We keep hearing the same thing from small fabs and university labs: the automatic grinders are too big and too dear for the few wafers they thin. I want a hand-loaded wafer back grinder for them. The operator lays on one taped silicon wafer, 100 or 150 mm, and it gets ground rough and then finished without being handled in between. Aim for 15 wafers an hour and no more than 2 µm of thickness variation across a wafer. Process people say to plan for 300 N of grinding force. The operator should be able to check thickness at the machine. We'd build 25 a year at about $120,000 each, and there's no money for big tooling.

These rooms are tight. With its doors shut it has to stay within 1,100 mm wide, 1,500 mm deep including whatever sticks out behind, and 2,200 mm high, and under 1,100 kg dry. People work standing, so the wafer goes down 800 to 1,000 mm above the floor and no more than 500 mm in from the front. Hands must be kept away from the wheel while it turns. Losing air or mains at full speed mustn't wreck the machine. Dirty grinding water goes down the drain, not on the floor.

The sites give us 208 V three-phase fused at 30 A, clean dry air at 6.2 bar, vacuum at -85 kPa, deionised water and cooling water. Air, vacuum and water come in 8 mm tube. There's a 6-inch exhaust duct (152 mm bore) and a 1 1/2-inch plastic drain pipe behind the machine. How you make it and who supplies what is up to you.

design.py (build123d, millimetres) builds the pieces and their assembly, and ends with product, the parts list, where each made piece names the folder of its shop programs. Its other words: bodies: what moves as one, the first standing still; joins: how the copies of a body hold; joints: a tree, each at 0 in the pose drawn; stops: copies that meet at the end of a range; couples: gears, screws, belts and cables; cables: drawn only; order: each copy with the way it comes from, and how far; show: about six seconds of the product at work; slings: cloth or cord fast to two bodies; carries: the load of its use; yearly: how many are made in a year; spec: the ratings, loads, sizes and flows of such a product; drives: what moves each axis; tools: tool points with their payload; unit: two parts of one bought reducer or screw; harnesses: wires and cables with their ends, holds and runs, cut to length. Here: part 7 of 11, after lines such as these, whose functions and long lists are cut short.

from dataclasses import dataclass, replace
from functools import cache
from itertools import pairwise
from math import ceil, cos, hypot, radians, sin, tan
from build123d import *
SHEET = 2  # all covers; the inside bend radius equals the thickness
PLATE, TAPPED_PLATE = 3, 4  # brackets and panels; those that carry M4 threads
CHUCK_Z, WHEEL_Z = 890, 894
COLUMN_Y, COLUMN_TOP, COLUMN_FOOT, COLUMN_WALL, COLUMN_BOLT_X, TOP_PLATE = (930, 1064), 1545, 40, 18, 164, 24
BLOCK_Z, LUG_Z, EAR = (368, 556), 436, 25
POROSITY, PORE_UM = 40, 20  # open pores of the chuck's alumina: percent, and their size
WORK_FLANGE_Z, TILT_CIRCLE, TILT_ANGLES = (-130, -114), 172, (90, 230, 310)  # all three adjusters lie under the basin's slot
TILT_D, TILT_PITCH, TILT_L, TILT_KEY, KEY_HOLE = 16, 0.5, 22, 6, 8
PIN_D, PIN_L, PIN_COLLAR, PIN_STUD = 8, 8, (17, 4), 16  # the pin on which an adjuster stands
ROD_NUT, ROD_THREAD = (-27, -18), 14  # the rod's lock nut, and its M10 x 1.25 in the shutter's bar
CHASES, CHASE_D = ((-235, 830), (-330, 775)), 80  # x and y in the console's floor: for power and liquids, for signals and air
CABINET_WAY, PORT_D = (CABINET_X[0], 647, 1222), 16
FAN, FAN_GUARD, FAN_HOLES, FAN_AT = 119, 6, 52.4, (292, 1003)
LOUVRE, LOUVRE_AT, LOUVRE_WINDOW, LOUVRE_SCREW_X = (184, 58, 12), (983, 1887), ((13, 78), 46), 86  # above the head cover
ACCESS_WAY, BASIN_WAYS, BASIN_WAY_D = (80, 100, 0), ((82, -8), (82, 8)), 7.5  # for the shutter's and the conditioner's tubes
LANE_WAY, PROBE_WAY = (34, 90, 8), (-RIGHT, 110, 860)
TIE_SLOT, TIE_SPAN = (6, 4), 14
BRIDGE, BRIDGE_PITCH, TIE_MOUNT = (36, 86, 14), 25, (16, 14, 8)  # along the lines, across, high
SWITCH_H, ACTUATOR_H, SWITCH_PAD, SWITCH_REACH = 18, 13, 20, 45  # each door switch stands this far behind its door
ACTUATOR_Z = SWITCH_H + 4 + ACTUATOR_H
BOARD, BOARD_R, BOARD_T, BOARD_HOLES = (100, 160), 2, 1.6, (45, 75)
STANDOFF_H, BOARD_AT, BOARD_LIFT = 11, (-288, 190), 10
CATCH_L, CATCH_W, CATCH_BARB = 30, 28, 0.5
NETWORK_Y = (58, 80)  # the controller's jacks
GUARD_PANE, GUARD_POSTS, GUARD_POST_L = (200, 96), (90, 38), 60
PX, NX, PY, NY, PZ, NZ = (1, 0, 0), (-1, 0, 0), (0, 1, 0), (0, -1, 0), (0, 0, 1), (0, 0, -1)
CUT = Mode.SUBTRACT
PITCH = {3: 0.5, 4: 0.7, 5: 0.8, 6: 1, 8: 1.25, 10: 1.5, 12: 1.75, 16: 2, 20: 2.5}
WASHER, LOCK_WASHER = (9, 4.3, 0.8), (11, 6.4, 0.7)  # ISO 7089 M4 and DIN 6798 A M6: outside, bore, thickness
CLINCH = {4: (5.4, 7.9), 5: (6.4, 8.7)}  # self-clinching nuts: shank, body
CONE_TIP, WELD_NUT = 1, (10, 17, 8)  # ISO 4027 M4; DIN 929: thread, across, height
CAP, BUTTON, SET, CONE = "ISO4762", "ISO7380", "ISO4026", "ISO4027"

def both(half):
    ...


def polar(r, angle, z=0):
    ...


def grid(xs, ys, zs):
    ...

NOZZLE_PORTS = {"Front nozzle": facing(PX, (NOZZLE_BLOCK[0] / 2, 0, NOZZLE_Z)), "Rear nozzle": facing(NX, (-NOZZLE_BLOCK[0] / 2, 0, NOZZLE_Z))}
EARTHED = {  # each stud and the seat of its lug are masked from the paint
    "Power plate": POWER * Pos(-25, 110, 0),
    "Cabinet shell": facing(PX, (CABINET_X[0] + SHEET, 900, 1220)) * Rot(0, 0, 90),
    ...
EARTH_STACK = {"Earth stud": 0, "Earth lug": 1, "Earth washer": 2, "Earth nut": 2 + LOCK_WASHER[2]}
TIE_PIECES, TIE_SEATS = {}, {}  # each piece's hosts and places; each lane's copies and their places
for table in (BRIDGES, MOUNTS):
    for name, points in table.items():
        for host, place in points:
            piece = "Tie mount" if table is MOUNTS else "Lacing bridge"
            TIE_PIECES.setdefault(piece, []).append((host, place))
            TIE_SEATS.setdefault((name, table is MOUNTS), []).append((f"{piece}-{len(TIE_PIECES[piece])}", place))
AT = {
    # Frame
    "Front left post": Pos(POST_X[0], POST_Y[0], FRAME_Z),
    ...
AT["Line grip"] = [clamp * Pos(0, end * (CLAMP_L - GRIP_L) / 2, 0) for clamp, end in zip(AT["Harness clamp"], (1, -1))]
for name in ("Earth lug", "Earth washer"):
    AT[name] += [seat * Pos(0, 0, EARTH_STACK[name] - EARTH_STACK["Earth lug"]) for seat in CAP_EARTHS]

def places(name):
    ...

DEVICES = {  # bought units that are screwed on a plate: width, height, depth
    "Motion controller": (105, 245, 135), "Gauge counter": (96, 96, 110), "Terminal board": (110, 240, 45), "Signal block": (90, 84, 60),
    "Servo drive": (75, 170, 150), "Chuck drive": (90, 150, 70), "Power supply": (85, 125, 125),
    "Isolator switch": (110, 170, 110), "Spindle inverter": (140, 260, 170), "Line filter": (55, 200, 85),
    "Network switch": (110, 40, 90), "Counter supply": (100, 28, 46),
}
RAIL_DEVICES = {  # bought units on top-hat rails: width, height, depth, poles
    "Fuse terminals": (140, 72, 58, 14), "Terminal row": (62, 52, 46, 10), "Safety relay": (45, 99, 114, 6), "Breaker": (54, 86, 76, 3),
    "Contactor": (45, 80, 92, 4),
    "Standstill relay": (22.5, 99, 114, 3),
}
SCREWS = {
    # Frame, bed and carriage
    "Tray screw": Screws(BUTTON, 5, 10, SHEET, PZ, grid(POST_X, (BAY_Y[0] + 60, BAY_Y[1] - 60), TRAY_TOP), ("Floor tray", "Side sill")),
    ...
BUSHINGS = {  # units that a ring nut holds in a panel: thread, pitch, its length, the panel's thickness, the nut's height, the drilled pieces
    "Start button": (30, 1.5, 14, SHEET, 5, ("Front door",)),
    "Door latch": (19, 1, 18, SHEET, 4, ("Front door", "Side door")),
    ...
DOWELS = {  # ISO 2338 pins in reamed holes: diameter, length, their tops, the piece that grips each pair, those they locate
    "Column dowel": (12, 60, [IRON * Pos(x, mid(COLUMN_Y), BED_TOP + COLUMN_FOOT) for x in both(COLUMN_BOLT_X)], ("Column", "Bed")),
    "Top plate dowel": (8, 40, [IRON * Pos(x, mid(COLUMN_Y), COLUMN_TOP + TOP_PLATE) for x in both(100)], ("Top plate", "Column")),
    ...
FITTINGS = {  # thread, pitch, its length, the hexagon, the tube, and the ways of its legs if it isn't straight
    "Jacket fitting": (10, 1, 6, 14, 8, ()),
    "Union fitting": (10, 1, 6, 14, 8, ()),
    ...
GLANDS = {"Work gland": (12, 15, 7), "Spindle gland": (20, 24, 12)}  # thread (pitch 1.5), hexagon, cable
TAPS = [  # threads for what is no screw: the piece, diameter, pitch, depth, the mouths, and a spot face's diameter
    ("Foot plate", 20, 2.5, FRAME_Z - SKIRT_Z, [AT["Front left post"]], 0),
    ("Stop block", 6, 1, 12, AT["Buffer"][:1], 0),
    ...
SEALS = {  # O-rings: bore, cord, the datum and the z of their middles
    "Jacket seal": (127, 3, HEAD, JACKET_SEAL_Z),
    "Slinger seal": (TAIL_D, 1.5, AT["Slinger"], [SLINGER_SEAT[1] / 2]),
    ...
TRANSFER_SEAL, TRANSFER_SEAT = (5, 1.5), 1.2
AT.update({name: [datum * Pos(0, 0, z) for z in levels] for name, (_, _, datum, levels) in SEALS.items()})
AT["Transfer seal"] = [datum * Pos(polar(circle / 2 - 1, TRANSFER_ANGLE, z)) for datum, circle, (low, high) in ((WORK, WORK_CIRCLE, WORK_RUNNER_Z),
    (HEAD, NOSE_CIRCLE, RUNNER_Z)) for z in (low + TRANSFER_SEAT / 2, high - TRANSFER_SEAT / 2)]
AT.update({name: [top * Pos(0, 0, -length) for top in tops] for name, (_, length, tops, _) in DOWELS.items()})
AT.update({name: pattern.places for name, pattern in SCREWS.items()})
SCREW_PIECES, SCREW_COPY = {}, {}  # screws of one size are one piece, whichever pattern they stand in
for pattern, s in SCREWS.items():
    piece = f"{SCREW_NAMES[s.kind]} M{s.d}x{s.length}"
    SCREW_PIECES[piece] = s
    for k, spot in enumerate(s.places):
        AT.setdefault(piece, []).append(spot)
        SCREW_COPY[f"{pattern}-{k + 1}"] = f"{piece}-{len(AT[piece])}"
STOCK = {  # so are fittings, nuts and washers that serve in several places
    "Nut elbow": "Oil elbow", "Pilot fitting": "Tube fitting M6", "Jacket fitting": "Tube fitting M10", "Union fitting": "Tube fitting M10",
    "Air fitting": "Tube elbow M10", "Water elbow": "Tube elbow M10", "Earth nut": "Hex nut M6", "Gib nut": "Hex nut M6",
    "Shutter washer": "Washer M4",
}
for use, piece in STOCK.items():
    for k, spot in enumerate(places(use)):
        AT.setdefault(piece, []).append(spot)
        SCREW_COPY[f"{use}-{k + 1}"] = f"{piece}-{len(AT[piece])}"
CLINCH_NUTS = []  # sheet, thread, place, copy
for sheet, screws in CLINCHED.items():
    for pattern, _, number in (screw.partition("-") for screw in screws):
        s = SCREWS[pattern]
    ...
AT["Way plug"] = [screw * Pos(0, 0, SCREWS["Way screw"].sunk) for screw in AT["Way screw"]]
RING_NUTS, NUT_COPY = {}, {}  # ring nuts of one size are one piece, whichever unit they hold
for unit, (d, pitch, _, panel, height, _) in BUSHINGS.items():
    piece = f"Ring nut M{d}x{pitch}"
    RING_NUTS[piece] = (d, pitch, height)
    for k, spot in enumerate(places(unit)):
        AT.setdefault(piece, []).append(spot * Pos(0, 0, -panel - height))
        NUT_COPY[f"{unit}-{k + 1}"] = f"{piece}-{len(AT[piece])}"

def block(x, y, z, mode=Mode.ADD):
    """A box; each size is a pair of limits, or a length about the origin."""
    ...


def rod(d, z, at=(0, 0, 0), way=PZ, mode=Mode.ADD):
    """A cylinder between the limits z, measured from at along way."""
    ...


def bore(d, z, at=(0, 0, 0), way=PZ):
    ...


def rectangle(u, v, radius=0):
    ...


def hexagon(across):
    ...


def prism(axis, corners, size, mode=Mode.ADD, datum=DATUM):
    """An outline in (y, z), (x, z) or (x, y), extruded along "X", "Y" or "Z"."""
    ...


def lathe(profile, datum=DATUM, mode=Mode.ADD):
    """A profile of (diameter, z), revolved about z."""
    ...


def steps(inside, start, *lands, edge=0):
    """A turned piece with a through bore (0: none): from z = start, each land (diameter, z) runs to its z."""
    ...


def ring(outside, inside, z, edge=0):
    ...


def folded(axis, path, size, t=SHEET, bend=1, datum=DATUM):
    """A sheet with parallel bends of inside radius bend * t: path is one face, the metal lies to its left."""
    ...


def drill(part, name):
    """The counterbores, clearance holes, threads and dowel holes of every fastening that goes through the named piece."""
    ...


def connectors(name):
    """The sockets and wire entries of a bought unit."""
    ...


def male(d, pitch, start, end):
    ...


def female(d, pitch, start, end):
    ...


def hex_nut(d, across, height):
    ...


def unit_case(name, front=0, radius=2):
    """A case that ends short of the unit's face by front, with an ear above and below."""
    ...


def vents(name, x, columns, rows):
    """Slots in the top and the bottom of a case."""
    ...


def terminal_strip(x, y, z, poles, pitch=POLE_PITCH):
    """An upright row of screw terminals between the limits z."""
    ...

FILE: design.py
def display(x, y, z, width, height, keys):
    """A window in the face at z, with a row of keys under it."""
    with Locations((x, y)):
        block(width, height, (z - 1, z), CUT)
        with GridLocations(width / keys, 1, keys, 1):
            block(width / keys - 3, (-height / 2 - 16, -height / 2 - 8), (z, z + 1.5))


def rail_device(name, sliced=False, lever=0):
    """A unit whose foot snaps over the lips of a top-hat rail; sliced: one slice a pole, each with a lever of that height."""
    w, h, d, poles = RAIL_DEVICES[name]
    with BuildPart() as part:
        side = [(h / 2, 3), (h / 2, 0.7 * d), (h / 4, 0.7 * d), (h / 4, d)]
        prism("X", side + [(-y, z) for y, z in side[::-1]], w)
        foot = [(17.9, 3), (16.9, 6.5), (17.5, 6.5), (17.5, 7.5)]
        prism("X", foot + [(-y, z) for y, z in foot[::-1]], w, CUT)
        with GridLocations(w / poles, 0.75 * h, poles, 2):
            bore(4.5, (0.7 * d - 6, 0.7 * d))
        if sliced:
            with GridLocations(w / poles, 1, poles - 1, 1):
                block(0.8, h, (0.6 * d, d), CUT)
        else:
            block(w - 8, h / 2 - 8, (d - 0.5, d), CUT)
        if lever:
            with GridLocations(w / poles, 1, poles, 1):
                block(w / poles - 3, (4, 12), (d, d + lever))
        connectors(name)
    return part.part


def make_fuse_terminals():
    return rail_device("Fuse terminals", True, 5)


def make_terminal_row():
    return rail_device("Terminal row", True)


def make_safety_relay():
    return rail_device("Safety relay")


def make_breaker():
    return rail_device("Breaker", True, 10)


def make_contactor():
    w, h, d, _ = RAIL_DEVICES["Contactor"]
    with BuildPart() as part:
        add(rail_device("Contactor"))
        block(CATCH_L, CATCH_W, (d - 1, d + 2))  # the lug for its contact block
        block(CATCH_L, CATCH_W + 2 * CATCH_BARB, (d + 2, d + 3))
    return part.part


def make_contact_block():
    w, h, d, poles = RAIL_DEVICES["Contactor"]
    with BuildPart() as part:
        prism("X", [(-h / 4, d), (h / 4, d), (h / 4, d + 30, 3), (-h / 4, d + 30, 3)], w - 1)
        with GridLocations(w / poles, 24, poles, 2):
            bore(5, (d + 24, d + 30))
        foot = [(CATCH_W / 2 + 1, d), (CATCH_W / 2, d + 2), (CATCH_W / 2 + CATCH_BARB, d + 2), (CATCH_W / 2 + CATCH_BARB, d + 3)]
        prism("X", foot + [(-y, z) for y, z in foot[::-1]], CATCH_L, CUT)
        connectors("Contact block")
    return part.part


def make_standstill_relay():
    return rail_device("Standstill relay")


def make_terminal_guard():
    with BuildPart() as part:
        prism("Z", rectangle(*GUARD_PANE, 5), (0, PLATE))
        drill(part, "Terminal guard")
    return part.part


def make_guard_post():
    with BuildPart() as part:
        prism("Z", hexagon(7), (0, GUARD_POST_L))
        rod(4, (-6, 0))
        bore(4, (GUARD_POST_L - 10, GUARD_POST_L))
    return part.part


def make_motion_controller():
    name = "Motion controller"
    w, h, d = DEVICES[name]
    with BuildPart() as part:
        unit_case(name, 5)
        block((0, 2), h, (20, d), CUT)  # between the processor and the axis module
        block((0, w / 2), (h / 2 - 26, h / 2), (20, d), CUT)
        block((5 - w / 2, -5), (h / 2 - 22, h / 2 - 4), (d - 6, d), CUT)
        with Locations(*grid(-14, NETWORK_Y, d - 5)):  # network jacks
            block(12, 14, 24, CUT)
        terminal_strip(18, 60, (d - 5, d + 3), 8)
        with Locations((38, 40)), GridLocations(1, 8, 1, 10):  # lamps
            rod(3, (d - 5, d - 4))
        vents(name, -w / 4, 2, 5)
        connectors(name)
        drill(part, name)
    return part.part


def make_gauge_counter():
    name = "Gauge counter"
    w, h, d = DEVICES[name]
    with BuildPart() as part:
        unit_case(name, 6)
        prism("Z", rectangle(76, 76, 3), (d - 6, d))
        display(0, 12, d, 60, 36, 4)
        with Locations((0, -31)), GridLocations(30, 1, 2, 1):
            block(24, 7, (d, d + 1.5))
        connectors(name)
        drill(part, name)
    return part.part


def make_network_switch():
    name = "Network switch"
    w, h, d = DEVICES[name]
    with BuildPart() as part:
        unit_case(name)
        with Locations((-26, 0, d)), GridLocations(16, 16, 3, 2):  # jacks
            block(14, 12, 24, CUT)
        terminal_strip(40, 0, (d, d + 8), 4)
        connectors(name)
        drill(part, name)
    return part.part


def make_counter_supply():
    name = "Counter supply"
    w, h, d = DEVICES[name]
    with BuildPart() as part:
        unit_case(name, radius=6)
        block(0.7 * w, 0.6 * h, (d - 0.5, d), CUT)
        connectors(name)
        drill(part, name)
    return part.part


def make_terminal_board():
    name = "Terminal board"
    w, h, d = DEVICES[name]
    with BuildPart() as part:
        unit_case(name, 20)
        for x, top in ((32, d + 8), (45, d - 4)):
            terminal_strip(x, 0, (d - 20, top), 40)
        with Locations((8, 0)), GridLocations(1, 11, 1, 20):  # input resistors
            block(14, 4, (d - 20, d - 16))
        connectors(name)
        drill(part, name)
    return part.part


def make_signal_block():
    name = "Signal block"
    w, h, d = DEVICES[name]
    with BuildPart() as part:
        unit_case(name, 30)
        prism("Y", [(4 - w / 2, d - 30), (22, d - 30), (22, d, 4), (16 - w / 2, d, 18)], h - 4)
        block((-14, 12), h - 16, (d - 0.5, d), CUT)
        terminal_strip(34, 0, (d - 30, d - 14), 14)
        connectors(name)
        drill(part, name)
    return part.part

def make_servo_drive():
    name = "Servo drive"
    w, h, d = DEVICES[name]
    with BuildPart() as part:
        unit_case(name, 8)
        with Locations(*grid(w / 2, 0, range(12, 68, 8))):  # heat sink
            block(28, h, 5, CUT)
        display(14, 62, d - 8, 36, 14, 3)
        vents(name, 0, 3, 6)
        connectors(name)
        drill(part, name)
    return part.part


def make_chuck_drive():
    name = "Chuck drive"
    w, h, d = DEVICES[name]
    with BuildPart() as part:
        unit_case(name, 8)
        with Locations((4, -30)), GridLocations(1, 16, 1, 4):  # trimmers
            rod(8, (d - 8, d - 4))
        connectors(name)
        drill(part, name)
    return part.part


def make_power_supply():
    name = "Power supply"
    w, h, d = DEVICES[name]
    with BuildPart() as part:
        unit_case(name)
        vents(name, 0, 4, 5)
        rod(4, (d, d + 1), (w / 2 - 12, 20, 0))  # lamp
        connectors(name)
        drill(part, name)
    return part.part


def make_isolator_switch():
    # Its three fuses and their clips lie in closed carriers, so that no finger reaches them
    name = "Isolator switch"
    d = DEVICES[name][2]
    with BuildPart() as part:
        unit_case(name, 26)
        with GridLocations(34, 1, 3, 1):
            block(32, 80, (d - 26, d - 2))
            block(20, 6, (d - 2, d + 2))
        connectors(name)
        drill(part, name)
    return part.part


def make_spindle_inverter():
    name = "Spindle inverter"
    w, h, d = DEVICES[name]
    with BuildPart() as part:
        unit_case(name, 8, 4)
        prism("Z", rectangle(76, (10, 110), 4), (d - 8, d))
        display(0, 80, d, 60, 30, 4)
        rod(24, (d, d + 4), (0, 28, 0))
        block(w, (-42, -40), (d - 9, d), CUT)  # edge of the terminal cover
        with Locations(*grid(both(w / 2), 0, range(12, 68, 8))):  # heat sink
            block(20, h, 5, CUT)
        vents(name, 0, 6, 7)
        connectors(name)
        drill(part, name)
    return part.part


def make_line_filter():
    name = "Line filter"
    w, h, d = DEVICES[name]
    with BuildPart() as part:
        unit_case(name, 10)
        with GridLocations(1, h - 20, 1, 2):
            block(w - 10, 16, (d - 10, d))
            with GridLocations(11, 1, 4, 1):
                bore(6, (d - 4, d))
        connectors(name)
        drill(part, name)
    return part.part


def make_transformer():
    with BuildPart() as part:
        block(114, 152, (0, PLATE))
        block(132, 110, (PLATE, 75))
        prism("Z", rectangle(88, 76, 14), (75, 112))
        block((-66, -24), 60, (75, 120))  # fuse holder
        with Locations((-45, 0)), GridLocations(14, 1, 3, 1):
            rod(10, both(19), (0, 0, 123), PY)
        connectors("Transformer")
        drill(part, "Transformer")
    return part.part


def make_interface_board():
    with BuildPart() as part:
        prism("Z", rectangle(*BOARD, BOARD_R), (0, BOARD_T))
        drill(part, "Interface board")
    return part.part


def make_board_standoff():
    with BuildPart() as part:
        ring(4.28, 3, (0, BOARD_LIFT + TAPPED_PLATE))
    return part.part


def make_cabinet_fan():
    with BuildPart() as part:
        prism("Z", rectangle(FAN, FAN, 6), (0, 38))
        bore(FAN - 5, (0, 38))
        rod(50, (0, 34))
        with PolarLocations(0, 2, 0, 180):
            block(FAN - 2, 6, (0, 4))
        with PolarLocations(38, 5):
            with Locations(Pos(0, 0, 20) * Rot(40, 0, 0)):
                Box(32, 30, 1.5)
        drill(part, "Cabinet fan")
    return part.part


def make_fan_guard():
    with BuildPart() as part:
        prism("Z", rectangle(FAN, FAN, 6), (0, FAN_GUARD))
        with GridLocations(48, 7, 2, 13):
            block(44, 5, (0, FAN_GUARD), CUT)
        drill(part, "Fan guard")
    return part.part


def make_outlet_louvre():
    # Its slats overlap and fall outward, and it sits on a gasket
    (wide, high, deep), (span, _) = LOUVRE, LOUVRE_WINDOW
    with BuildPart() as part:
        prism("Z", rectangle(wide, high, 3), (0, PLATE))
        block(2 * span[1] + 4, high, (PLATE, deep))
        for side, y, _ in grid((-1, 1), (-18, -7.5, 3, 13.5), 0):
            prism("X", [(y, 0), (y + 8.5, 0), (y - 0.5, deep), (y - 9, deep)], [side * x for x in span], CUT)
        drill(part, "Outlet louvre")
    return part.part


def make_lane_grommet():
    def grown(by):
        return rectangle(LANE_WAY[0] + 2 * by, LANE_WAY[1] + 2 * by, LANE_WAY[2] + by)

    with BuildPart() as part:
        prism("Z", grown(0), (0, SHEET))
        for z in (-1, SHEET):
            prism("Z", grown(3), (z, z + 1))
        prism("Z", grown(-1), (-1, SHEET + 1), CUT)
    return part.part


def make_tie_mount():
    length, width, height = TIE_MOUNT
    with BuildPart() as part:
        prism("Z", rectangle(length, width, 2), (0, height))
        block(TIE_SLOT[0], width, (height - 5, height - 2), CUT)
    return part.part


def make_earth_stud():
    with BuildPart() as part:
        steps(0, 0, (9, 1), (6, 12))
    return part.part


def make_hex_nut():
    return hex_nut(6, 10, 5.2)


def make_earth_washer():
    outside, inside, thickness = LOCK_WASHER
    with BuildPart() as part:
        ring(outside, inside, (0, thickness))
        with PolarLocations(outside / 2, 12):
            block(2, 1, (0, thickness), CUT)
    return part.part


def make_earth_lug():
    with BuildPart() as part:
        ring(12, 6.4, (0, 1))
        block(5, (5, 12), (0, 1))
        rod(6, (11, 20), (0, 0, 3), PY)
        bore(4, (13, 20), (0, 0, 3), PY)
    return part.part


def grommet(hole, squeeze=0):
    inside, neck = hole - 3.6 - squeeze / 2, hole + squeeze
    with BuildPart() as part:
        lathe([(inside, -2), (hole - 1, -2), (hole + 2, 0), (neck, 0), (neck, SHEET), (hole + 5, SHEET), (hole + 5, SHEET + 2, 1),
            (inside, SHEET + 2)])
    return part.part


def make_panel_grommet():
    return grommet(PORT_D)


def make_basin_grommet():
    return grommet(BASIN_WAY_D, 0.7)


def make_partition_grommet():
    return grommet(CHASE_D)


def make_limit_sensor():
    with BuildPart() as part:
        prism("Z", rectangle(12, 26, 1), (0, 7))
        drill(part, "Limit sensor")
    return part.part


def make_door_switch():
    with BuildPart() as part:
        prism("Z", rectangle(30, 44, 2), (0, SWITCH_H))
        drill(part, "Door switch")
    return part.part


def make_switch_actuator():
    with BuildPart() as part:
        prism("Z", rectangle(30, 44, 2), (0, ACTUATOR_H))
        drill(part, "Switch actuator")
    return part.part


def make_switch_bracket():
    # Holds the actuator from the door's inner face
    with BuildPart() as part:
        folded("Y", [(-SWITCH_REACH, ACTUATOR_Z + 28), (-SWITCH_REACH, ACTUATOR_Z), (15, ACTUATOR_Z)], 44, TAPPED_PLATE)
        drill(part, "Switch bracket")
    return part.part


def make_switch_pad():
    with BuildPart() as part:
        folded("X", [(32, -SWITCH_PAD), (32, 0), (-32, 0), (-32, -SWITCH_PAD)], 30, TAPPED_PLATE)
        drill(part, "Switch pad")
    return part.part


# ---------------------------------------------------------------- Pieces

PAINT = "#6b8590 paint"


def made(material, finish, *names, **more):
    return {name: {"folder": name.lower().replace(" ", "_"), "material": material, "finish": finish, **more} for name in names}


def bought(what, material, finish, grams, *threads, **more):
    return {"bought": what, "material": material, "finish": finish, "grams": grams, **({"threads": list(threads)} if threads else {}), **more}


def on_z(start, end):
    return (0, 0, start), (0, 0, end)


STEEL, STAINLESS, ALUMINIUM = "steel C45", "stainless steel 304", "aluminium 6061-T6"
BALANCE_END = WHEEL_Z + LUG_Z - COLUMN_TOP - TOP_PLATE - 15

PIECES = {
    **made("mild steel S235", PAINT, "Front left post", "Rear left post", "Front right post", "Rear right post", "Cross rail", "Side sill",
        "Left top rail", "Right top rail", "Front tie", "Shelf bearer", "Kerb", "Post cap", "Foot plate", "Bed pad", "Latch keeper", "Deck spacer",
        "Plate standoff", "Cable rail", "Hinge stiffener", "Rear sill"),
    **made("mild steel S235", "#5e5238 paint", "Anchor bracket"),
    **made("steel DC01", PAINT, "Floor tray", "Bulkhead", "Box shell", "Box floor", "Box rim", "Corner shelf", "Cover bracket", "Front door",
        "Side door", "Cabinet door", "Rear door", "Left panel", "Left cover", "Utility panel", "Neck", "Console shell", "Console floor",
        "Console roof", "Console partition", "Head cover", "Head roof", "Access plate", "Raised box", "Shutter bracket", "Head panel", "Rear jamb",
        "Cabinet shell", "Cabinet roof", "Cabinet floor", "Switch bracket", "Switch pad", "Harness trough", "Tray end", "Lacing panel",
        "Lacing bridge"),
    **made("steel DC01", "white paint", "Control plate", "Power plate"),
    **made("steel DC01", "zinc steel", "Door cam", "Cabinet cam"),
    **made("cast iron GJL-300", "dark grey paint", "Bed", "Carriage", "Column", "Slide"),
    **made("tool steel O1", "steel", "Way"),
    **made("PTFE slideway liner", "#3d6b62 plastic", "Way liner"),
    **made("bronze CuSn12", "bronze", "Gib", "Keeper", "Work thrust journal", "Work tail journal", "Work thrust plate", "Thrust journal",
        "Upper journal", "Thrust spacer", "Thrust plate", "Work gallery ring", "Gallery ring"),
    **made(STEEL, "blackened steel", "Carriage drive housing", "Feed drive housing", "Bearing cap", "Tail support", "Stop block",
        "Top plate", "Feed flag"),
    **made("stainless steel 420", "stainless steel", "Work shaft", "Spindle shaft", "Gauge anvil"),
    **made("stainless steel 303", "stainless steel", "Work spacer", "Work motor housing", "Work cap", "Spindle housing", "Motor housing",
        "Water jacket", "Spindle cap"),
    **made("stainless steel 303", "stainless steel", "Work housing",
        threads=[female(TILT_D, TILT_PITCH, *(polar(TILT_CIRCLE / 2, angle, z) for z in WORK_FLANGE_Z)) for angle in TILT_ANGLES]),
    **made("alloy steel 42CrMo4", "blackened steel", "Tilt adjuster", threads=[male(TILT_D, TILT_PITCH, *on_z(0, TILT_L))]),
    **made("stainless steel 316", "stainless steel", "Chuck table", "Chuck base", "Nozzle block"),
    **made("ceramic Al2O3", "#d9d0c0 ceramic", "Porous disc", "Porous ring",
        porosity=POROSITY, pore_um=PORE_UM),  # open-pored chuck alumina; the pores aren't drawn
    **made(STAINLESS, "stainless steel", "Drain spigot", "Rinse tube", "Rinse boss", "Shutter guide", "Pane strip", "Union bracket", "Boot ring",
        "Deck", "Side cover", "Side cover floor", "Plenum back", "Plenum rim", "Plenum top", "Plenum face", "Plenum spacer", "Exhaust collar",
        "Side box", "Side box end", "Hose spigot", "Supply strip", "Tow bracket", "Rim bar", "Keeper shim", "Gauge base"),
    **made(ALUMINIUM, "aluminium", "Wheel mount", "Fine wheel", "Coarse wheel", "Air manifold", "Harness clamp"),
    **made(ALUMINIUM, "black paint", "Wheel guard", "Gauge block", "Neck plate"),
    **made(ALUMINIUM, "#4a4843 paint", "Gauge arm", "Conditioner arm", "Stone holder"),
    **made(STAINLESS, "#4b4540 paint", "Drain sump", "Conditioner plinth",
        "Basin", "Basin front", "Basin back", "Coaming", "Bellows bar", "Conditioner bracket", "Hood",
        "Oil dam"),  # epoxy lined
    **made(STAINLESS, "#7d7066 paint", "Ledge"),
    **made("aluminium 5052-H32", "#3b3735 paint", "Console panel"),
    **made("aluminium 5052-H32", "aluminium", "Rating plate", "Utility plate"),
    **made("acetal (POM)", "white plastic", "Gauge rest"),
    **made("PC V0", "clear", "Terminal guard"),
    **made("phenolic laminate", "#6b4226 plastic", "Cabinet pad"),
    **made("acrylic", "#8d8478 plastic", "Splash pane"),
    **made("ceramic Al2O3", "#c9bfae ceramic", "Chuck land", "Chuck rim"),
    **made("PC", "clear", "Shutter"),
    **made("acetal (POM)", "#4a4540 plastic", "Shutter track"),
    **made(ALUMINIUM, "aluminium", "Shutter bar", "Slinger"),
    **made("stainless spring steel 301", "stainless steel", "Encoder tether"),
    **made("acrylic", "black plastic", "Instruction plate"),
    **made("acrylic", "#a3202c plastic", "Caution plate"),
    **made("PVC", "dark grey plastic", "Down pipe", "Cross pipe", "Outlet pipe", "Drain nipple", "Post sleeve"),
    **made("PVC", "white plastic", "Lower riser", "Upper riser"),
    **made("FR4", "green plastic", "Interface board"),
    # Feet, guides and drives
    "Levelling foot": bought("levelling foot M20 x 80, pad 60", STEEL, "zinc steel", 480, male(20, 2.5, *on_z(24, 95))),
    "Foot nut": {"bought": "ISO4035 M20"},
    "Anchor nut": bought("hexagon weld nut DIN 929 M10", "mild steel S235", "steel", 10, female(10, 1.5, *on_z(0, WELD_NUT[2]))),
    "Buffer": bought("stop buffer 16 x 10, M6 stud", STEEL, "black rubber", 8, male(6, 1, *on_z(0, -10))),  # rubber on a steel stud
    "Carriage ball screw": bought("ground ball screw 20 x 5 x 500 with flange nut", STEEL, "steel", 1120, male(15, 1, *on_z(22, 32))),
    "Carriage ball nut": bought("ground ball screw 20 x 5 x 500 with flange nut", STEEL, "steel", 390),
    "Feed ball screw": bought("ground ball screw 20 x 5 x 346 with preloaded flange nut", STEEL, "steel", 760, male(15, 1, *on_z(22, 32))),
    "Feed ball nut": bought("ground ball screw 20 x 5 x 346 with preloaded flange nut", STEEL, "steel", 390),
    "Screw bearing outer": bought("angular contact ball bearing 7202, 15 x 35 x 11", "bearing steel 100Cr6", "steel", 32),
    "Screw bearing inner": bought("angular contact ball bearing 7202, 15 x 35 x 11", "bearing steel 100Cr6", "steel", 14),
    "Tail bearing outer": bought("sealed ball bearing 6202-2RS C3, 15 x 35 x 11", "bearing steel 100Cr6", "steel", 32),
    "Tail bearing inner": bought("sealed ball bearing 6202-2RS C3, 15 x 35 x 11", "bearing steel 100Cr6", "steel", 14),
    "Bearing nut": bought("precision lock nut M15 x 1", STEEL, "blackened steel", 18, female(15, 1, *on_z(0, 8))),
    "Coupling": bought("clamp-hub servo coupling 32 x 48, bores 12 and 14", ALUMINIUM, "aluminium", 85),
    "Carriage motor case": bought("servo motor 200 V 400 W, 1.27 N m, 3000 rpm, with encoder", ALUMINIUM, "black paint", 1300),
    "Carriage motor shaft": bought("servo motor 200 V 400 W, 1.27 N m, 3000 rpm, with encoder", STEEL, "steel", 85),
    "Feed motor case": bought("servo gear motor 200 V 100 W with brake, encoder and 50:1 strain wave reducer, 5.4 N m", ALUMINIUM,
        "black paint", 1600),
    "Feed motor shaft": bought("servo gear motor 200 V 100 W with brake, encoder and 50:1 strain wave reducer, 5.4 N m", STEEL, "steel", 85),
    "Feed rail": bought("profile rail guide size 25 x 340 with two blocks", STEEL, "steel", 1090),
    "Feed block": bought("profile rail guide size 25 x 340 with two blocks", STEEL, "steel", 510),
    "Balance cylinder": bought("low-friction air cylinder 40 x 70, nose M30 x 1.5", ALUMINIUM, "aluminium", 520, male(30, 1.5, *on_z(0, -20))),
    "Balance rod": bought("low-friction air cylinder 40 x 70, nose M30 x 1.5", STEEL, "chrome", 520,
        male(12, 1.75, *on_z(BALANCE_END, BALANCE_END + 22))),
    "Balance nut": {"bought": "ISO4032 M12"},
    "Balance regulator": bought("precision air regulator M10 x 1, 0.1 to 8 bar, relieving", ALUMINIUM, "grey paint", 160),
    "Way plug": bought("brass cap for an M8 counterbore", "brass C360", "brass", 6),
    "Way wiper": bought("steel-backed way wiper 50 x 20 with a polyurethane lip", "rubber PU", "black rubber", 12),
    "Oil distributor": bought("oil junction bar with metering units, ten ways for tube 4", ALUMINIUM, "aluminium", 110),
    # Fittings and seals
    "Tube fitting M10": bought("push-in fitting M10 x 1 for tube 8", "stainless steel 316", "stainless steel", 17),
    "Tube elbow M10": bought("stainless push-in swivel elbow M10 x 1 for tube 6", "stainless steel 316", "stainless steel", 19),
    "Balance tee": bought("push-in swivel tee M10 x 1 for tube 6", "brass C360", "chrome", 26),
    "Oil elbow": bought("push-in swivel elbow M6 for tube 4", "brass C360", "chrome", 10),
    "Main fitting": bought("push-in fitting M12 x 1 for tube 10", "brass C360", "chrome", 22),
    "Check valve": bought("elbow non-return valve M12 x 1 for tube 10", "brass C360", "chrome", 44),
    "Branch fitting": bought("push-in fitting M10 x 1 for tube 6", "brass C360", "chrome", 13),
    "Tube fitting M6": bought("push-in fitting M6 for tube 4, air, oil or water", "brass C360", "chrome", 6),
    "Safety valve": bought("safety valve M12 x 1, 8 bar", "brass C360", "brass", 50, male(12, 1, *on_z(0, -7))),
    "Condensate drain": bought("timed solenoid drain valve 24 V 4 W, tube 6 in and 8 out", "brass C360", "black plastic", 260),
    "Probe regulator": bought("precision air regulator M6, 0.05 to 2 bar, relieving", ALUMINIUM, "grey paint", 140),
    "Speed controller": bought("one-way flow control M6 for tube 4", "brass C360", "chrome", 12, male(6, 1, *on_z(0, -5))),
    "Harness sleeve": bought("flat cleanroom energy chain 76 x 480, bend radius 80, seven pockets in a woven jacket", "fabric", "black fabric", 110),
    "Line grip": bought("slit strain-relief insert for the flat energy chain, seven lines", "rubber NBR", "black rubber", 6),
    "Oil tee": bought("push-in union tee for tube 6, with fixing lug and two stem reducers to 4", "PBT-GF30", "black plastic", 6),
    "Water tee": bought("push-in union tee for tube 8, with fixing lug", "PP", "white plastic", 6),
    "Rinse union": bought("stainless push-in reducing union for tubes 8 and 6", "stainless steel 316", "stainless steel", 21),
    **{name: bought(f"cable gland M{d} x 1.5 for cable {cable}", "brass C360", "chrome", 2 * d, male(d, 1.5, *on_z(0, -8)))
        for name, (d, _, cable) in GLANDS.items()},
    **{name: {"bought": f"ORING {inside}x{cord}"} for name, (inside, cord, *_) in {**SEALS, "Transfer seal": TRANSFER_SEAL}.items()},
    **{name: {"bought": f"ISO2338 {d}x{length}"} for name, (d, length, *_) in DOWELS.items()},
    # Spindles
    "Work stator": bought("frameless brushless torque motor 190 W, 4.5 N m, 400 rpm", "electrical steel M270-35A", "copper", 2500),
    "Work rotor": bought("frameless brushless torque motor 190 W, 4.5 N m, 400 rpm", STEEL, "steel", 700),
    "Spindle stator": bought("frameless spindle motor 208 V 3.7 kW, 7.8 N m, 4500 rpm", "electrical steel M270-35A", "copper", 6200),
    "Spindle rotor": bought("frameless spindle motor 208 V 3.7 kW, 7.8 N m, 4500 rpm", STEEL, "steel", 1550),
    "Encoder case": bought("hollow-shaft encoder 5 V, bore 25, clamp hub", ALUMINIUM, "black plastic", 110),
    "Encoder hub": bought("hollow-shaft encoder 5 V, bore 25, clamp hub", ALUMINIUM, "aluminium", 40),
    "Union body": bought("rotary union M16 x 1.5 with torque pin, for water and vacuum, bore 8", ALUMINIUM, "aluminium", 260),
    "Union rotor": bought("rotary union M16 x 1.5 with torque pin, for water and vacuum, bore 8", STAINLESS, "stainless steel", 85,
        male(16, 1.5, *on_z(18, 30))),
    "Tilt pin": bought("hardened locating pin 8 x 8 with hexagon collar 17 and M8 stud", STEEL, "blackened steel", 17,
        male(PIN_D, PITCH[PIN_D], *on_z(0, -PIN_STUD))),
    "Disc spring stack": bought("six disc springs DIN 2093 18 x 8.2 x 1 in series, free height 9", "spring steel", "blackened steel", 9),
    "Force washer": bought("piezoelectric force washer 20 x 4 for an M8 screw, 26 kN, with coaxial lead", STAINLESS, "stainless steel", 8),
    "Charge amplifier": bought("summing charge amplifier 24 V 1 W, three inputs, output 10 V", ALUMINIUM, "#2f4f8f paint", 110),
    "Fine segment": bought("resin-bond diamond segment 19 x 4 x 7.5, 2000 mesh", "ceramic SiC", "#8a6f4d ceramic", 1),
    "Coarse segment": bought("vitrified diamond segment 14 x 4 x 7.5, 320 mesh", "ceramic SiC", "#55585a ceramic", 1),
    "Spindle boot": bought("flanged bellows boot, cuff 190", "rubber CR", "black rubber", 260),
    "Boot clamp": bought("worm-drive hose clamp 196 x 12", STAINLESS, "stainless steel", 60),
    "Air elbow": bought("compression elbow M10 x 1 for tube 10, 45 degrees", "PP", "white plastic", 12, male(10, 1, *on_z(0, -9))),
    **{name: bought(f"jointed coolant hose 1/4 inch x {length} with foot M10 x 1 and round nozzle", "acetal (POM)", "#8f8375 plastic", length / 8,
        male(10, 1, *(tuple((port * Pos(0, 0, z)).position) for z in (0, -6)))) for (name, port), length in zip(NOZZLE_PORTS.items(), (200, 290))},
    # Basin and drain
    "Front bellows": bought("U-shaped pleated way cover with stiffeners, 200 wide, 60 to 400 long, front", "fabric", "black rubber", 190),
    "Rear bellows": bought("U-shaped pleated way cover with stiffeners, 200 wide, 60 to 420 long, rear", "fabric", "black rubber", 190),
    "Bellows runner": bought("self-adhesive U wear strip for 2 mm sheet, 440 long", "UHMW-PE", "black plastic", 15),
    "Conditioner case": bought("sealed vane rotary actuator size 40, 100 degrees with set stops, 3.8 N m at 5 bar", ALUMINIUM, "#4b4540 paint", 360),
    "Conditioner shaft": bought("sealed vane rotary actuator size 40, 100 degrees with set stops, 3.8 N m at 5 bar", STAINLESS, "stainless steel", 38),
    "Conditioner stone": bought("alumina dressing stone 66 x 8", "ceramic Al2O3", "#77706a ceramic", 62),
    "Stone mount": bought("rubber bobbin mount 15 x 8, M4 male and female", STAINLESS, "black rubber", 6,
        male(4, 0.7, *on_z(0, -5))),  # rubber between two stainless ends
    "Drain elbow": bought("socket elbow 1 1/2 inch", "PVC", "dark grey plastic", 150),
    "Drain tee": bought("socket tee 1 1/2 x 3/4 inch", "PVC", "white plastic", 190),
    "Drain union": bought("socket union 1 1/2 inch", "PVC", "dark grey plastic", 300),
    "Drain coupling": bought("flexible pipe coupling 1 1/2 inch", "rubber EPDM", "black rubber", 45),
    "Drain clamp": bought("worm-drive hose clamp 55 x 12", STAINLESS, "stainless steel", 28),
    "Riser flange": bought("socket stub flange 3/4 inch", "PVC", "white plastic", 27),
    "Drain valve body": bought("union ball valve 3/4 inch", "PVC", "dark grey plastic", 240),
    "Drain valve handle": bought("union ball valve 3/4 inch", "PVC", "#e2502a plastic", 35),
    "Exhaust hose": bought("corrugated duct hose 4 inch", "rubber EPDM", "dark grey rubber", 160),
    "Hose clamp": bought("worm-drive hose clamp 103 x 12", STAINLESS, "stainless steel", 40),
    # Gauge, doors and controls
    "Probe body": bought("gauging air cylinder 8 x 45 with differential-transformer probe", STAINLESS, "stainless steel", 60),
    "Probe plunger": bought("gauging air cylinder 8 x 45 with differential-transformer probe", STAINLESS, "blackened steel", 9),
    "Shutter cylinder": bought("round air cylinder 25 x 200, magnetic piston", STAINLESS, "stainless steel", 330),
    "Shutter rod": bought("round air cylinder 25 x 200, magnetic piston", STEEL, "blackened steel", 190,
        male(10, 1.25, *on_z(ROD_NUT[0], ROD_NUT[0] - ROD_THREAD))),
    "Shutter switch": bought("two-channel reed switch 24 V, with foot", "PBT-GF30", "black plastic", 15),
    "Front hinge leaf": bought("weld-on continuous hinge 880", "steel DC01", PAINT, 260),
    "Front hinge wing": bought("weld-on continuous hinge 880", "steel DC01", PAINT, 170),
    "Corner hinge leaf": bought("weld-on continuous hinge 700", "steel DC01", PAINT, 210),
    "Corner hinge wing": bought("weld-on continuous hinge 700", "steel DC01", PAINT, 135),
    "Rear hinge leaf": bought("weld-on continuous hinge 610", "steel DC01", PAINT, 180),
    "Rear hinge wing": bought("weld-on continuous hinge 610", "steel DC01", PAINT, 120),
    "Front door seal": bought("self-adhesive lip seal 8 x 24, 3300 long", "rubber EPDM", "black rubber", 250),
    "Cabinet door seal": bought("self-adhesive lip seal 8 x 24, 2300 long", "rubber EPDM", "black rubber", 175),
    "Door latch": bought("slotted quarter-turn latch", "zinc", "chrome", 25),
    "Door latch stud": bought("slotted quarter-turn latch", "zinc", "chrome", 22),
    "Cabinet latch": bought("key-locking quarter-turn lever handle with escutcheon", "zinc", "chrome", 130),
    "Cabinet handle": bought("key-locking quarter-turn lever handle with escutcheon", "zinc", "black paint", 140),
    "Rear latch": bought("low-profile paddle latch with cam", "zinc", "chrome", 5),
    "Rear latch paddle": bought("low-profile paddle latch with cam", "zinc", "chrome", 18),
    "Rear cam": bought("offset cam 36 for a paddle latch", "zinc", "zinc steel", 11),
    "Start button": bought("guarded push button 30 mm, 24 V, spring return", "zinc", "aluminium", 90),
    "Start button cap": bought("guarded push button 30 mm, 24 V, spring return", "PA6", "black plastic", 7),
    "Stop button": bought("latching emergency stop button 22 mm, 24 V, two break contacts", "zinc", "aluminium", 70),
    "Stop button cap": bought("latching emergency stop button 22 mm, 24 V, two break contacts", "PA6", "#d03a30 plastic", 15),
    "Key switch": bought("key switch 22 mm, 24 V", "zinc", "chrome", 80),
    "Jog lever": bought("four-way joystick switch 22 mm, 24 V, spring return", "zinc", "chrome", 75),
    "Speed knob": bought("potentiometer 10 k with knob", "PA6", "black plastic", 20),
    "Toggle switch": bought("toggle switch 12 mm, 24 V", "zinc", "chrome", 18),
    "Panel gauge": bought("panel pressure and vacuum gauge 63", STAINLESS, "#d8d2c4 paint", 140),
    "Meter": bought("moving-coil panel meter 88 x 54, 10 V", "ABS", "black plastic", 100),
    "Meter dial": bought("moving-coil panel meter 88 x 54, 10 V", "acrylic", "white plastic", 6),
    "Monitor": bought("9 inch monitor 115 V 25 W with bezel", "ABS", "black plastic", 2600),
    "Monitor screen": bought("9 inch monitor 115 V 25 W with bezel", "glass", "#6f756f plastic", 600),
    "Keypad": bought("keypad 4 x 4", "ABS", "black plastic", 90),
    "Counter": bought("thumbwheel preset counter 24 V", "ABS", "black plastic", 120),
    "Isolator base": bought("flange-mounted isolator handle with push-pull cable", "zinc", "grey paint", 600),
    "Isolator lever": bought("flange-mounted isolator handle with push-pull cable", "zinc", "grey paint", 240),
    "Conduit elbow": bought("conduit elbow M32, 45 degrees", "zinc", "zinc steel", 170),
    "Service switch": bought("service toggle switch 115 V 6 A", "PA6", "black plastic", 20),
    "Small socket": bought("round panel socket, 4 poles", "PA6", "black plastic", 20),
    "Large socket": bought("round panel socket, 24 poles", "PA6", "black plastic", 45),
    "Service outlet": bought("single panel receptacle NEMA 5-15, 125 V 15 A", "PA6", "black plastic", 35),
    # Utilities
    # The inlets of filters 1 and 4, the outlet of regulator 2 and both ports of regulator 3 take tube 8, all their other ports tube 10
    "Filter head": bought("compressed-air filter 3/8 with guarded bowl, bracket and push-in ports", "zinc", "#4fb3b8 paint", 420),
    "Filter bowl": bought("compressed-air filter 3/8 with guarded bowl, bracket and push-in ports", "PC", "#2b2d30 plastic", 70),
    "Filter guard": bought("compressed-air filter 3/8 with guarded bowl, bracket and push-in ports", "steel DC01", "#d9dadc paint", 160),
    "Regulator": bought("pressure regulator 3/8 with gauge and push-in ports, 0 to 10 bar", "zinc", "black paint", 520),
    "Regulator dial": bought("pressure regulator 3/8 with gauge and push-in ports, 0 to 10 bar", "acrylic", "white plastic", 3.5),
    "Lubricator pump": bought("timed way lubricator 115 V 4 W, 1.8 l, with level switch", ALUMINIUM, "black paint", 1300),
    "Lubricator tank": bought("timed way lubricator 115 V 4 W, 1.8 l, with level switch", "PA6", "#6e5f3c plastic", 300),
    "Water valve": bought("water solenoid valve 24 V 8 W with push-in ports, bore 8", STAINLESS, "#2f4f8f paint", 380),
    "Supply union": bought("bulkhead union for tube 8", "stainless steel 316", "stainless steel", 35),
    "Valve manifold": bought("manifold of eight solenoid valves 24 V 1 W", ALUMINIUM, "aluminium", 1700),
    "Vacuum trap": bought("vacuum water trap 1 l with automatic drain", "PC", "grey plastic", 800),
    "Air receiver": bought("air receiver 14 l, 11 bar, lined, with drain port", "mild steel S235", "grey paint", 7400),
    "Pressure switch": bought("pressure and vacuum switch 24 V", "PA6", "black plastic", 110),
    "Flow switch": bought("water flow switch 24 V with push-in ports for tube 8", "PP", "white plastic", 110),
    "Level switch": bought("optical level switch M12 x 1, 24 V, with seal", "PSU", "#b8894a plastic", 8),
    "Leak sensor": bought("optical leak sensor 24 V", "PP", "black plastic", 14),
    # Electrics
    "Device rail": bought("top-hat rail 35 x 7.5 x 180", "steel DC01", "zinc steel", 60),
    "Wire duct": bought("slotted wire duct 40 x 60 x 400 with cover", "PVC", "grey plastic", 125),
    "Wire duct cover": bought("slotted wire duct 40 x 60 x 400 with cover", "PVC", "grey plastic", 45),
    "Motion controller": bought("two-axis motion controller 24 V 20 W", "ABS", "dark grey plastic", 1900),
    "Gauge counter": bought("probe amplifier and counter 24 V 4 W", "ABS", "white plastic", 450),
    "Terminal board": bought("breakout terminal board, 80 ways", "PA6", "#27408b plastic", 600),
    "Signal block": bought("input and output block 24 V, 16 points", "ABS", "grey plastic", 260),
    "Servo drive": bought("servo drive 200 V 400 W", "ABS", "light grey plastic", 1300),
    "Chuck drive": bought("brushless drive 200 V 250 W", "ABS", "black plastic", 700),
    "Power supply": bought("power supply 115 V to 24 V 240 W", ALUMINIUM, "#5f9a78 paint", 1200),
    "Isolator switch": bought("finger-safe fused isolator with closed fuse carriers, three poles, 240 V 30 A", "PBT-GF30", "black plastic", 1600),
    "Spindle inverter": bought("spindle inverter 208 V 3.7 kW with safe stop 1, power-failure braking and resistor", "ABS",
        "dark grey plastic", 3600),
    "Line filter": bought("line filter, three phases, 30 A", ALUMINIUM, "aluminium", 1200),
    "Transformer": bought("control transformer 208 V to 115 V 500 VA, fused on both sides", "electrical steel M400-50A", "black paint", 7500),
    "Fuse terminals": bought("row of 14 fuse terminals 2 A, with bridge", "PA6", "black plastic", 260),
    "Terminal row": bought("row of 10 four-wire terminals 6 mm2, with bridges and earthing terminals", "PA6", "light grey plastic", 120),
    "Safety relay": bought("safety relay 24 V, stop and two-hand control", "PA6", "#d2401e plastic", 300),
    "Breaker": bought("circuit breaker, three poles, 240 V, double terminals", "PA6", "light grey plastic", 340),
    "Contactor": bought("contactor 25 A, coil 24 V, double terminals", "PA6", "grey plastic", 420),
    "Contact block": bought("clip-on auxiliary contact block, four poles", "PA6", "#d9662f plastic", 55),
    "Standstill relay": bought("standstill monitor relay 24 V for a 5 V encoder", "PA6", "#e6c619 plastic", 190),
    "Network switch": bought("network switch 24 V 3 W, six ports", "ABS", "#2b3590 plastic", 300),
    "Counter supply": bought("enclosed power supply 115 V to 24 V 15 W", "ABS", "black plastic", 150),
    "Guard post": bought("hexagon spacer M4 x 60, male and female", STEEL, "zinc steel", 19, male(4, 0.7, *on_z(0, -6)),
        female(4, 0.7, *on_z(GUARD_POST_L, GUARD_POST_L - 10))),
    "Board standoff": bought("self-clinching standoff M3 x 14", STEEL, "zinc steel", 1, female(3, 0.5, *on_z(BOARD_LIFT + TAPPED_PLATE, 0))),
    "Panel grommet": bought("open grommet for hole 16", "rubber EPDM", "black rubber", 0.9),
    "Basin grommet": bought("sealing grommet for hole 7.5 and tube 4", "rubber EPDM", "black rubber", 0.4),
    "Partition grommet": bought("open grommet for hole 80", "rubber EPDM", "black rubber", 4.6),
    "Cabinet fan": bought("axial fan 119 x 38, 115 V 15 W, 160 m3/h", ALUMINIUM, "black paint", 550),
    "Limit sensor": bought("flat inductive sensor 24 V", "PBT-GF30", "black plastic", 12),
    "Door switch": bought("coded door interlock switch 24 V", "PBT-GF30", "red plastic", 50),
    "Switch actuator": bought("coded magnet for a door interlock", "PBT-GF30", "red plastic", 30),
    "Fan guard": bought("finger guard 119 with filter mat", "ABS", "black plastic", 55),
    "Outlet louvre": bought("louvred outlet filter 184 x 58 with mat and gasket, IP54", "ABS", "#5d7782 plastic", 70),
    "Lane grommet": bought("edge protector strip for 2 mm sheet, 235 long", "rubber EPDM", "black rubber", 2.8),

    "Tie mount": bought("cable tie saddle 16 x 14, for bonding with structural adhesive", "PA6", "black plastic", 2.5),
    "Earth stud": bought("weld stud M6 x 12", "mild steel S235", "copper", 3, male(6, 1, *on_z(1, 12))),
    "Earth lug": bought("crimp ring terminal M6 for 4 to 6 mm2", "copper", "zinc steel", 2.3),
    "Earth washer": bought("toothed lock washer DIN 6798 A for M6", STEEL, "zinc steel", 0.3),
    "Hex nut M6": {"bought": "ISO4032 M6"},
    "Washer M4": {"bought": "ISO7089 M4"},
    **{f"Clinch nut M{d}": {"bought": f"CLINCH M{d}"} for d in CLINCH},
}

for unit, (d, pitch, length, *_) in BUSHINGS.items():
    PIECES[unit].setdefault("threads", []).append(male(d, pitch, *on_z(0, -length)))

for piece, (d, pitch, height) in RING_NUTS.items():
    PIECES[piece] = bought(f"ring nut M{d} x {pitch}", "brass C360", "chrome", round(d * height / (18 if d < 15 else 11), 1),
        female(d, pitch, *on_z(0, height)))

for piece, s in SCREW_PIECES.items():
    if s.kind == CONE:
        PIECES[piece] = bought(f"cone-point set screw ISO 4027 M{s.d} x {s.length}", "stainless steel 316", "stainless steel", 1,
            male(s.d, PITCH[s.d], *on_z(0, (s.d - CONE_TIP) / 2 - s.length)))
    else:
        PIECES[piece] = {"bought": f"{s.kind} M{s.d}x{s.length}", "finish": "stainless steel"}

for pattern, s in SCREWS.items():
    if s.through and "bought" in PIECES[s.through[-1]]:  # the tapped holes of a bought unit
        for spot in AT[pattern][: len(s.points)]:
            seat = places(s.through[-1])[0].inverse() * spot
            ends = [[round(v, 3) for v in (seat * Pos(0, 0, -z)).position] for z in (s.grip, s.length + 2 * PITCH[s.d])]
            PIECES[s.through[-1]].setdefault("threads", []).append(female(s.d, PITCH[s.d], *ends))

for unit, (d, pitch, length, *_) in FITTINGS.items():
    PIECES[STOCK.get(unit, unit)]["threads"] = [male(d, pitch, *on_z(0, -length))]

for unit, d, pitch, depth, mouths, _ in TAPS:
    if "bought" in PIECES[unit]:
        for mouth in mouths:
            ends = [[round(v, 3) for v in (places(unit)[0].inverse() * mouth * Pos(0, 0, -z)).position] for z in (0, depth)]
            PIECES[unit].setdefault("threads", []).append(female(d, pitch, *ends))


# ---------------------------------------------------------------- Bodies and joins


def copies(*names):
    """Copies' names; the name of a piece or of a pattern of screws stands for all its copies."""
    found = [copy for name in names for copy in (some(name, 1, len(places(name))) if name in (*PIECES, *SCREWS, *STOCK) else [name])]
    return [SCREW_COPY.get(copy, copy) for copy in found]


def some(name, first, last):
    return [f"{name}-{k}" for k in range(first, last + 1)]


def screws_on(name, *datums):
    """The screws of a pattern that stand on its first, second, ... datum."""
    count = len(SCREWS[name].points)
    return [copy for k in datums for copy in some(name, (k - 1) * count + 1, k * count)]


def place_of(copy):
    name, _, number = copy.rpartition("-")
    return places(name)[int(number) - 1]


def way_of(copy, local=PZ):
    place = place_of(copy)
    return tuple(round(v, 6) + 0 for v in (place * Pos(local)).position - place.position)


def cap_earth(k):
    return [f"{name}-{len(EARTHED) + k}" for name in ("Earth lug", "Earth washer")]


def tail_fixed(k):
    return [f"Encoder case-{k}", f"Union body-{k}", f"Union fitting-{k}", f"Union bracket-{k}", f"Encoder tether-{k}",
        *screws_on("Union bracket screw", k), *screws_on("Tether screw", k), *cap_earth(k), *screws_on("Earth screw", k)]


def with_nuts(*units):
    """Units in a panel, and their ring nuts."""
    return [found for copy in copies(*units) for found in (copy, NUT_COPY[copy])]


def door_target(k):
    return [f"Switch bracket-{k}", f"Switch actuator-{k}", *screws_on("Switch actuator screw", k)]


def earth(piece):
    """The stud, lug, washer and nut on a piece."""
    return [f"{name}-{list(EARTHED).index(piece) + 1}" for name in EARTH_STACK]


BODIES = {
    "frame": [],
    "carriage": copies("Carriage", "Way liner", "Gib", "Gib screw", "Keeper", "Keeper screw", "Carriage ball nut", "Carriage nut screw",
        "Work housing", "Work thrust journal", "Work tail journal", "Work spacer", "Work thrust plate", "Work gallery ring", "Work thrust plug",
        "Work thrust screw", "Work gallery plug", "Work motor housing", "Work motor screw", "Work stator", "Work cap", "Work cap screw",
        "Tilt adjuster", "Tilt pin", "Disc spring stack", "Hold-down screw", "Keeper shim",
        "Neck plate", "Neck plate screw", "Rear bellows", "Bellows neck screw", *tail_fixed(1), "Gib nut",
        "Way wiper", "Wiper screw", "Oil distributor-1", *screws_on("Distributor screw", 1), *some("Oil elbow", 1, 2), "Nut elbow-1", "Tow bracket",
        "Tow screw", "Harness tow screw", "Harness clamp-1", "Line grip-1", "Air fitting-1", "Work gland", "Work thrust dowel", "Work gallery seal",
        "Neck seal",
        *some("Transfer seal", 1, 2), "Force washer", "Charge amplifier", "Amplifier screw"),
    "carriage screw": copies("Carriage ball screw", *some("Screw bearing inner", 1, 2), "Tail bearing inner", "Bearing nut-1", "Coupling-1",
        "Carriage motor shaft"),
    "chuck": copies("Work shaft", "Work rotor", "Encoder hub-1", "Union rotor-1", "Chuck table", "Table screw", "Chuck base", "Chuck screw",
        "Porous disc", "Porous ring", "Chuck land", "Chuck rim", "Table seal", "Chuck seal", "Key plug", "Zone screw"),
    "head": copies("Slide", "Feed block", "Slide screw", "Feed ball nut", "Feed nut screw", "Balance rod", "Balance nut", "Spindle housing",
        "Gallery plug", "Spindle flange screw", "Thrust journal", "Upper journal", "Thrust spacer", "Thrust plate", "Gallery ring", "Thrust plug",
        "Thrust screw", "Motor housing", "Motor housing screw", "Water jacket", "Spindle stator", "Spindle cap", "Spindle cap screw", "Wheel guard",
        "Guard screw", "Spindle boot", "Boot clamp", "Air elbow", *NOZZLE_PORTS, *tail_fixed(2), "Feed flag", "Flag screw", "Oil distributor-2",
        *screws_on("Distributor screw", 2), *some("Oil elbow", 3, 6), "Nut elbow-2", "Jacket seal", "Jacket screw", "Jacket fitting",
        "Spindle gland", "Thrust dowel", "Gallery seal", *some("Transfer seal", 3, 4), "Nozzle block", "Nozzle block screw", "Water elbow",
        "Pilot fitting-3"),
    "feed screw": copies("Feed ball screw", *some("Screw bearing inner", 3, 4), "Bearing nut-2", "Coupling-2", "Feed motor shaft"),
    "wheel": copies("Spindle shaft", "Spindle rotor", "Encoder hub-2", "Union rotor-2", "Wheel mount", "Mount screw", "Mount plug", "Fine wheel",
        "Fine wheel screw", "Fine segment", "Coarse wheel", "Coarse wheel screw", "Coarse segment", "Mount seal", "Trim screw", "Slinger",
        "Slinger seal", "Slinger screw"),
    "conditioner": copies("Conditioner shaft", "Conditioner arm", "Arm screw", "Stone holder", "Stone mount", "Stone screw", "Conditioner stone"),
    "shutter rod": copies("Shutter rod", "Shutter bar", "Shutter", "Shutter washer", "Shutter screw"),
    "probe": copies("Probe plunger"),
    "front door": copies("Front door", "Front hinge wing", "Instruction plate", *with_nuts("Door latch-1", "Start button"), "Front door seal",
        *door_target(1), *earth("Front door")),
    "front latch": copies("Door latch stud-1", "Door cam-1", "Door cam screw-1"),
    "left button": ["Start button cap-1"],
    "right button": ["Start button cap-2"],
    "stop button": ["Stop button cap-1"],
    "side door": copies("Side door", "Corner hinge wing-1", *with_nuts("Door latch-2"), *door_target(3), *earth("Side door")),
    "side latch": copies("Door latch stud-2", "Door cam-2", "Door cam screw-2"),
    "cabinet door": copies("Cabinet door", "Corner hinge wing-2", *with_nuts("Cabinet latch"), "Cabinet door seal", *door_target(2),
        *earth("Cabinet door")),
    "cabinet handle": copies("Cabinet handle", "Cabinet cam", "Cabinet cam screw"),
    "rear door": copies("Rear door", "Rear hinge wing", *with_nuts("Rear latch"), *door_target(4), *earth("Rear door")),
    "lower rear latch": copies("Rear latch paddle-1", "Rear cam-1", "Rear cam screw-1"),
    "upper rear latch": copies("Rear latch paddle-2", "Rear cam-2", "Rear cam screw-2"),
    "isolator": ["Isolator lever-1"],
    "drain valve": ["Drain valve handle-1"],
}


def tie_points(*hosts, mounts=False):
    """The bridges, or the mounts, on the named copies."""
    return [f"{name}-{k}" for name, seats in TIE_PIECES.items() for k, (host, _) in enumerate(seats, 1)
        if host in copies(*hosts) and mounts == (name == "Tie mount")]


for members in BODIES.values():
    members += tie_points(*members, mounts=True)


def joined(kind, first, *others):
    return [[other, copies(first)[0], kind] for other in copies(*others)]


JOINS = [
    # Frame: MIG fillets
    *joined("weld", "Front left post", "Cross rail-1", "Cross rail-2", "Side sill-1", "Left top rail", "Front tie", "Foot plate-1",
        "Cable rail", "Post cap-2"),
    *joined("weld", "Rear left post", "Rear sill", "Cross rail-3", "Side sill-1", "Left top rail", "Foot plate-2", "Cable rail",
        "Post cap-3"),
    *joined("weld", "Front right post", "Cross rail-1", "Cross rail-2", "Side sill-2", "Right top rail", "Front tie", "Foot plate-3", "Kerb",
        "Latch keeper"),
    *joined("weld", "Rear right post", "Rear sill", "Cross rail-3", "Side sill-2", "Right top rail", "Foot plate-4", "Post cap-1",
        "Corner hinge leaf-1"),
    *joined("weld", "Rear sill", *some("Anchor nut", 1, 2)),
    *joined("weld", "Right top rail", "Kerb"),
    *joined("weld", "Left top rail", "Shelf bearer"),
    *joined("weld", "Cross rail-2", "Bed pad-1", "Bed pad-3"),
    *joined("weld", "Cross rail-3", "Bed pad-2", "Bed pad-4"),
    # Sheet: TIG seams; hinges and brackets are spot welded, and earth studs stud welded
    *joined("weld", "Basin", "Basin front", "Basin back", "Coaming", "Ledge", "Drain sump", "Rinse boss", "Conditioner plinth", "Rim bar",
        "Side box", "Side box end"),
    *joined("weld", "Drain sump", "Drain spigot"),
    *joined("weld", "Conditioner plinth", "Conditioner bracket"),
    *joined("weld", "Coaming-1", "Coaming-2"),
    *joined("weld", "Rinse boss", "Rinse tube"),
    *joined("weld", "Basin front", "Bellows bar-1"),
    *joined("weld", "Basin back", "Bellows bar-2", "Oil dam"),
    *joined("weld", "Floor tray", "Harness trough", "Tray end", "Anchor nut-3"),
    *joined("weld", "Hood", "Shutter guide"),
    *joined("weld", "Bulkhead", "Box shell", "Box floor", "Corner shelf", *some("Plate standoff", 1, 4)),
    *joined("weld", "Box shell", "Box floor", "Box rim", "Cover bracket", "Deck spacer", "Front hinge leaf", "Hinge stiffener"),
    *joined("weld", "Side cover", "Side cover floor"),
    *joined("weld", "Console shell", "Console floor", "Console roof", "Console partition"),
    *joined("weld", "Cabinet shell", "Cabinet roof", "Cabinet floor", "Rear jamb", "Corner hinge leaf-2", *some("Plate standoff", 5, 8)),
    *joined("weld", "Head cover", "Head roof"),
    *joined("weld", "Access plate", "Shutter bracket"),
    *joined("weld", "Head panel", "Rear hinge leaf"),
    *joined("weld", "Front door", "Front hinge wing", "Switch bracket-1"),
    *joined("weld", "Side door", "Corner hinge wing-1", "Switch bracket-3"),
    *joined("weld", "Cabinet door", "Corner hinge wing-2", "Switch bracket-2"),
    *joined("weld", "Rear door", "Rear hinge wing", "Switch bracket-4"),
    *joined("weld", "Plenum back", "Plenum rim", "Plenum top", "Plenum spacer", "Hose spigot-2"),
    *joined("weld", "Plenum face", "Plenum rim", "Plenum top", "Exhaust collar"),
    *joined("weld", "Side box end", "Side box", "Hose spigot-1"),
    *joined("weld", "Cabinet roof", "Switch pad"),
    *joined("weld", "Lacing panel", "Cable rail"),
    *[[f"{name}-{k}", host, "glue" if name == "Tie mount" else "weld"] for name, seats in TIE_PIECES.items() for k, (host, _) in enumerate(seats, 1)],
    *[join for piece in EARTHED for join in joined("weld", piece, earth(piece)[0])],
    *[[nut, f"{sheet}-1", "press"] for sheet, _, _, nut in CLINCH_NUTS],
    # Spindles and drives; stators and rotors are shrunk in
    *joined("press", "Work motor housing", "Work stator"),
    *joined("press", "Work shaft", "Work rotor"),
    *joined("press", "Motor housing", "Spindle stator"),
    *[[pin, f"{through[k // 2]}-1", "press"] for name, (*_, through) in DOWELS.items() for k, pin in enumerate(copies(name))],
    *joined("press", "Spindle shaft", "Spindle rotor"),
    *joined("press", "Carriage ball screw", *some("Screw bearing inner", 1, 2), "Tail bearing inner"),
    *joined("press", "Feed ball screw", *some("Screw bearing inner", 3, 4)),
    *joined("press", "Control plate", "Board standoff"),
    *joined("clamp", "Work shaft", "Encoder hub-1"),
    *joined("clamp", "Spindle shaft", "Encoder hub-2"),
    *joined("clamp", "Coupling-1", "Carriage ball screw", "Carriage motor shaft"),
    *joined("clamp", "Coupling-2", "Feed ball screw", "Feed motor shaft"),
    *joined("press", "Rinse tube", "Rinse union"),  # pushed into an O-ring and a toothed collet
    *joined("clamp", "Spindle boot", "Boot clamp"),
    *joined("press", "Spindle housing", "Spindle boot"),  # stretched on by hand, then held by its clamp
    *joined("clamp", "Exhaust hose", "Hose clamp"),
    *joined("press", "Exhaust hose", "Hose spigot"),  # pushed on by hand, then held by its clamps
    *joined("clamp", "Drain coupling", "Drain clamp"),
    *joined("press", "Drain coupling", "Drain spigot", "Down pipe"),  # pushed on by hand, then held by its clamps
    # Bonded; PVC to PVC is solvent cemented
    *joined("glue", "Rear right post", "Post sleeve"),
    *joined("glue", "Way-1", *some("Way plug", 1, 6)),
    *joined("glue", "Way-2", *some("Way plug", 7, 12)),
    *joined("glue", "Carriage", "Way liner"),
    # Each pair of journals is slid in with epoxy, which seals its air chambers, and cures in line on one ground mandrel: the bores keep their size
    *joined("glue", "Work housing", "Work thrust journal", "Work tail journal"),
    *joined("glue", "Spindle housing", "Thrust journal", "Upper journal"),
    *joined("glue", "Work thrust plate", "Work gallery ring"),
    *joined("glue", "Thrust plate", "Gallery ring"),
    *joined("glue", "Chuck base", "Porous disc", "Porous ring", "Chuck land", "Chuck rim"),
    *joined("glue", "Fine wheel", "Fine segment"),
    *joined("glue", "Coarse wheel", "Coarse segment"),
    *joined("glue", "Stone holder", "Conditioner stone"),
    *joined("glue", "Coaming-2", "Bellows runner-1"),
    *joined("glue", "Coaming-1", "Bellows runner-2"),
    *joined("glue", "Column", "Cabinet pad"),
    *[[f"{unit} dial-{k}", f"{unit}-{k}", "glue"] for unit in ("Meter", "Regulator") for k in (1, 2, 3)],  # fixed by the unit's maker
    *joined("glue", "Utility panel", "Utility plate"),
    *joined("glue", "Front door", "Instruction plate", "Front door seal"),
    *joined("glue", "Cabinet door", "Cabinet door seal"),
    *joined("glue", "Head cover", "Caution plate"),
    *joined("glue", "Console shell", "Rating plate"),
    *joined("glue", "Down pipe", "Drain elbow-1"),
    *joined("glue", "Cross pipe", "Drain elbow-1", "Drain elbow-2"),
    *joined("glue", "Outlet pipe", "Drain elbow-2", "Drain tee"),
    *joined("glue", "Drain nipple-1", "Drain tee", "Drain elbow-3"),
    *joined("glue", "Drain nipple-2", "Drain elbow-3", "Drain union"),
    *joined("glue", "Lower riser", "Drain tee", "Drain valve body"),
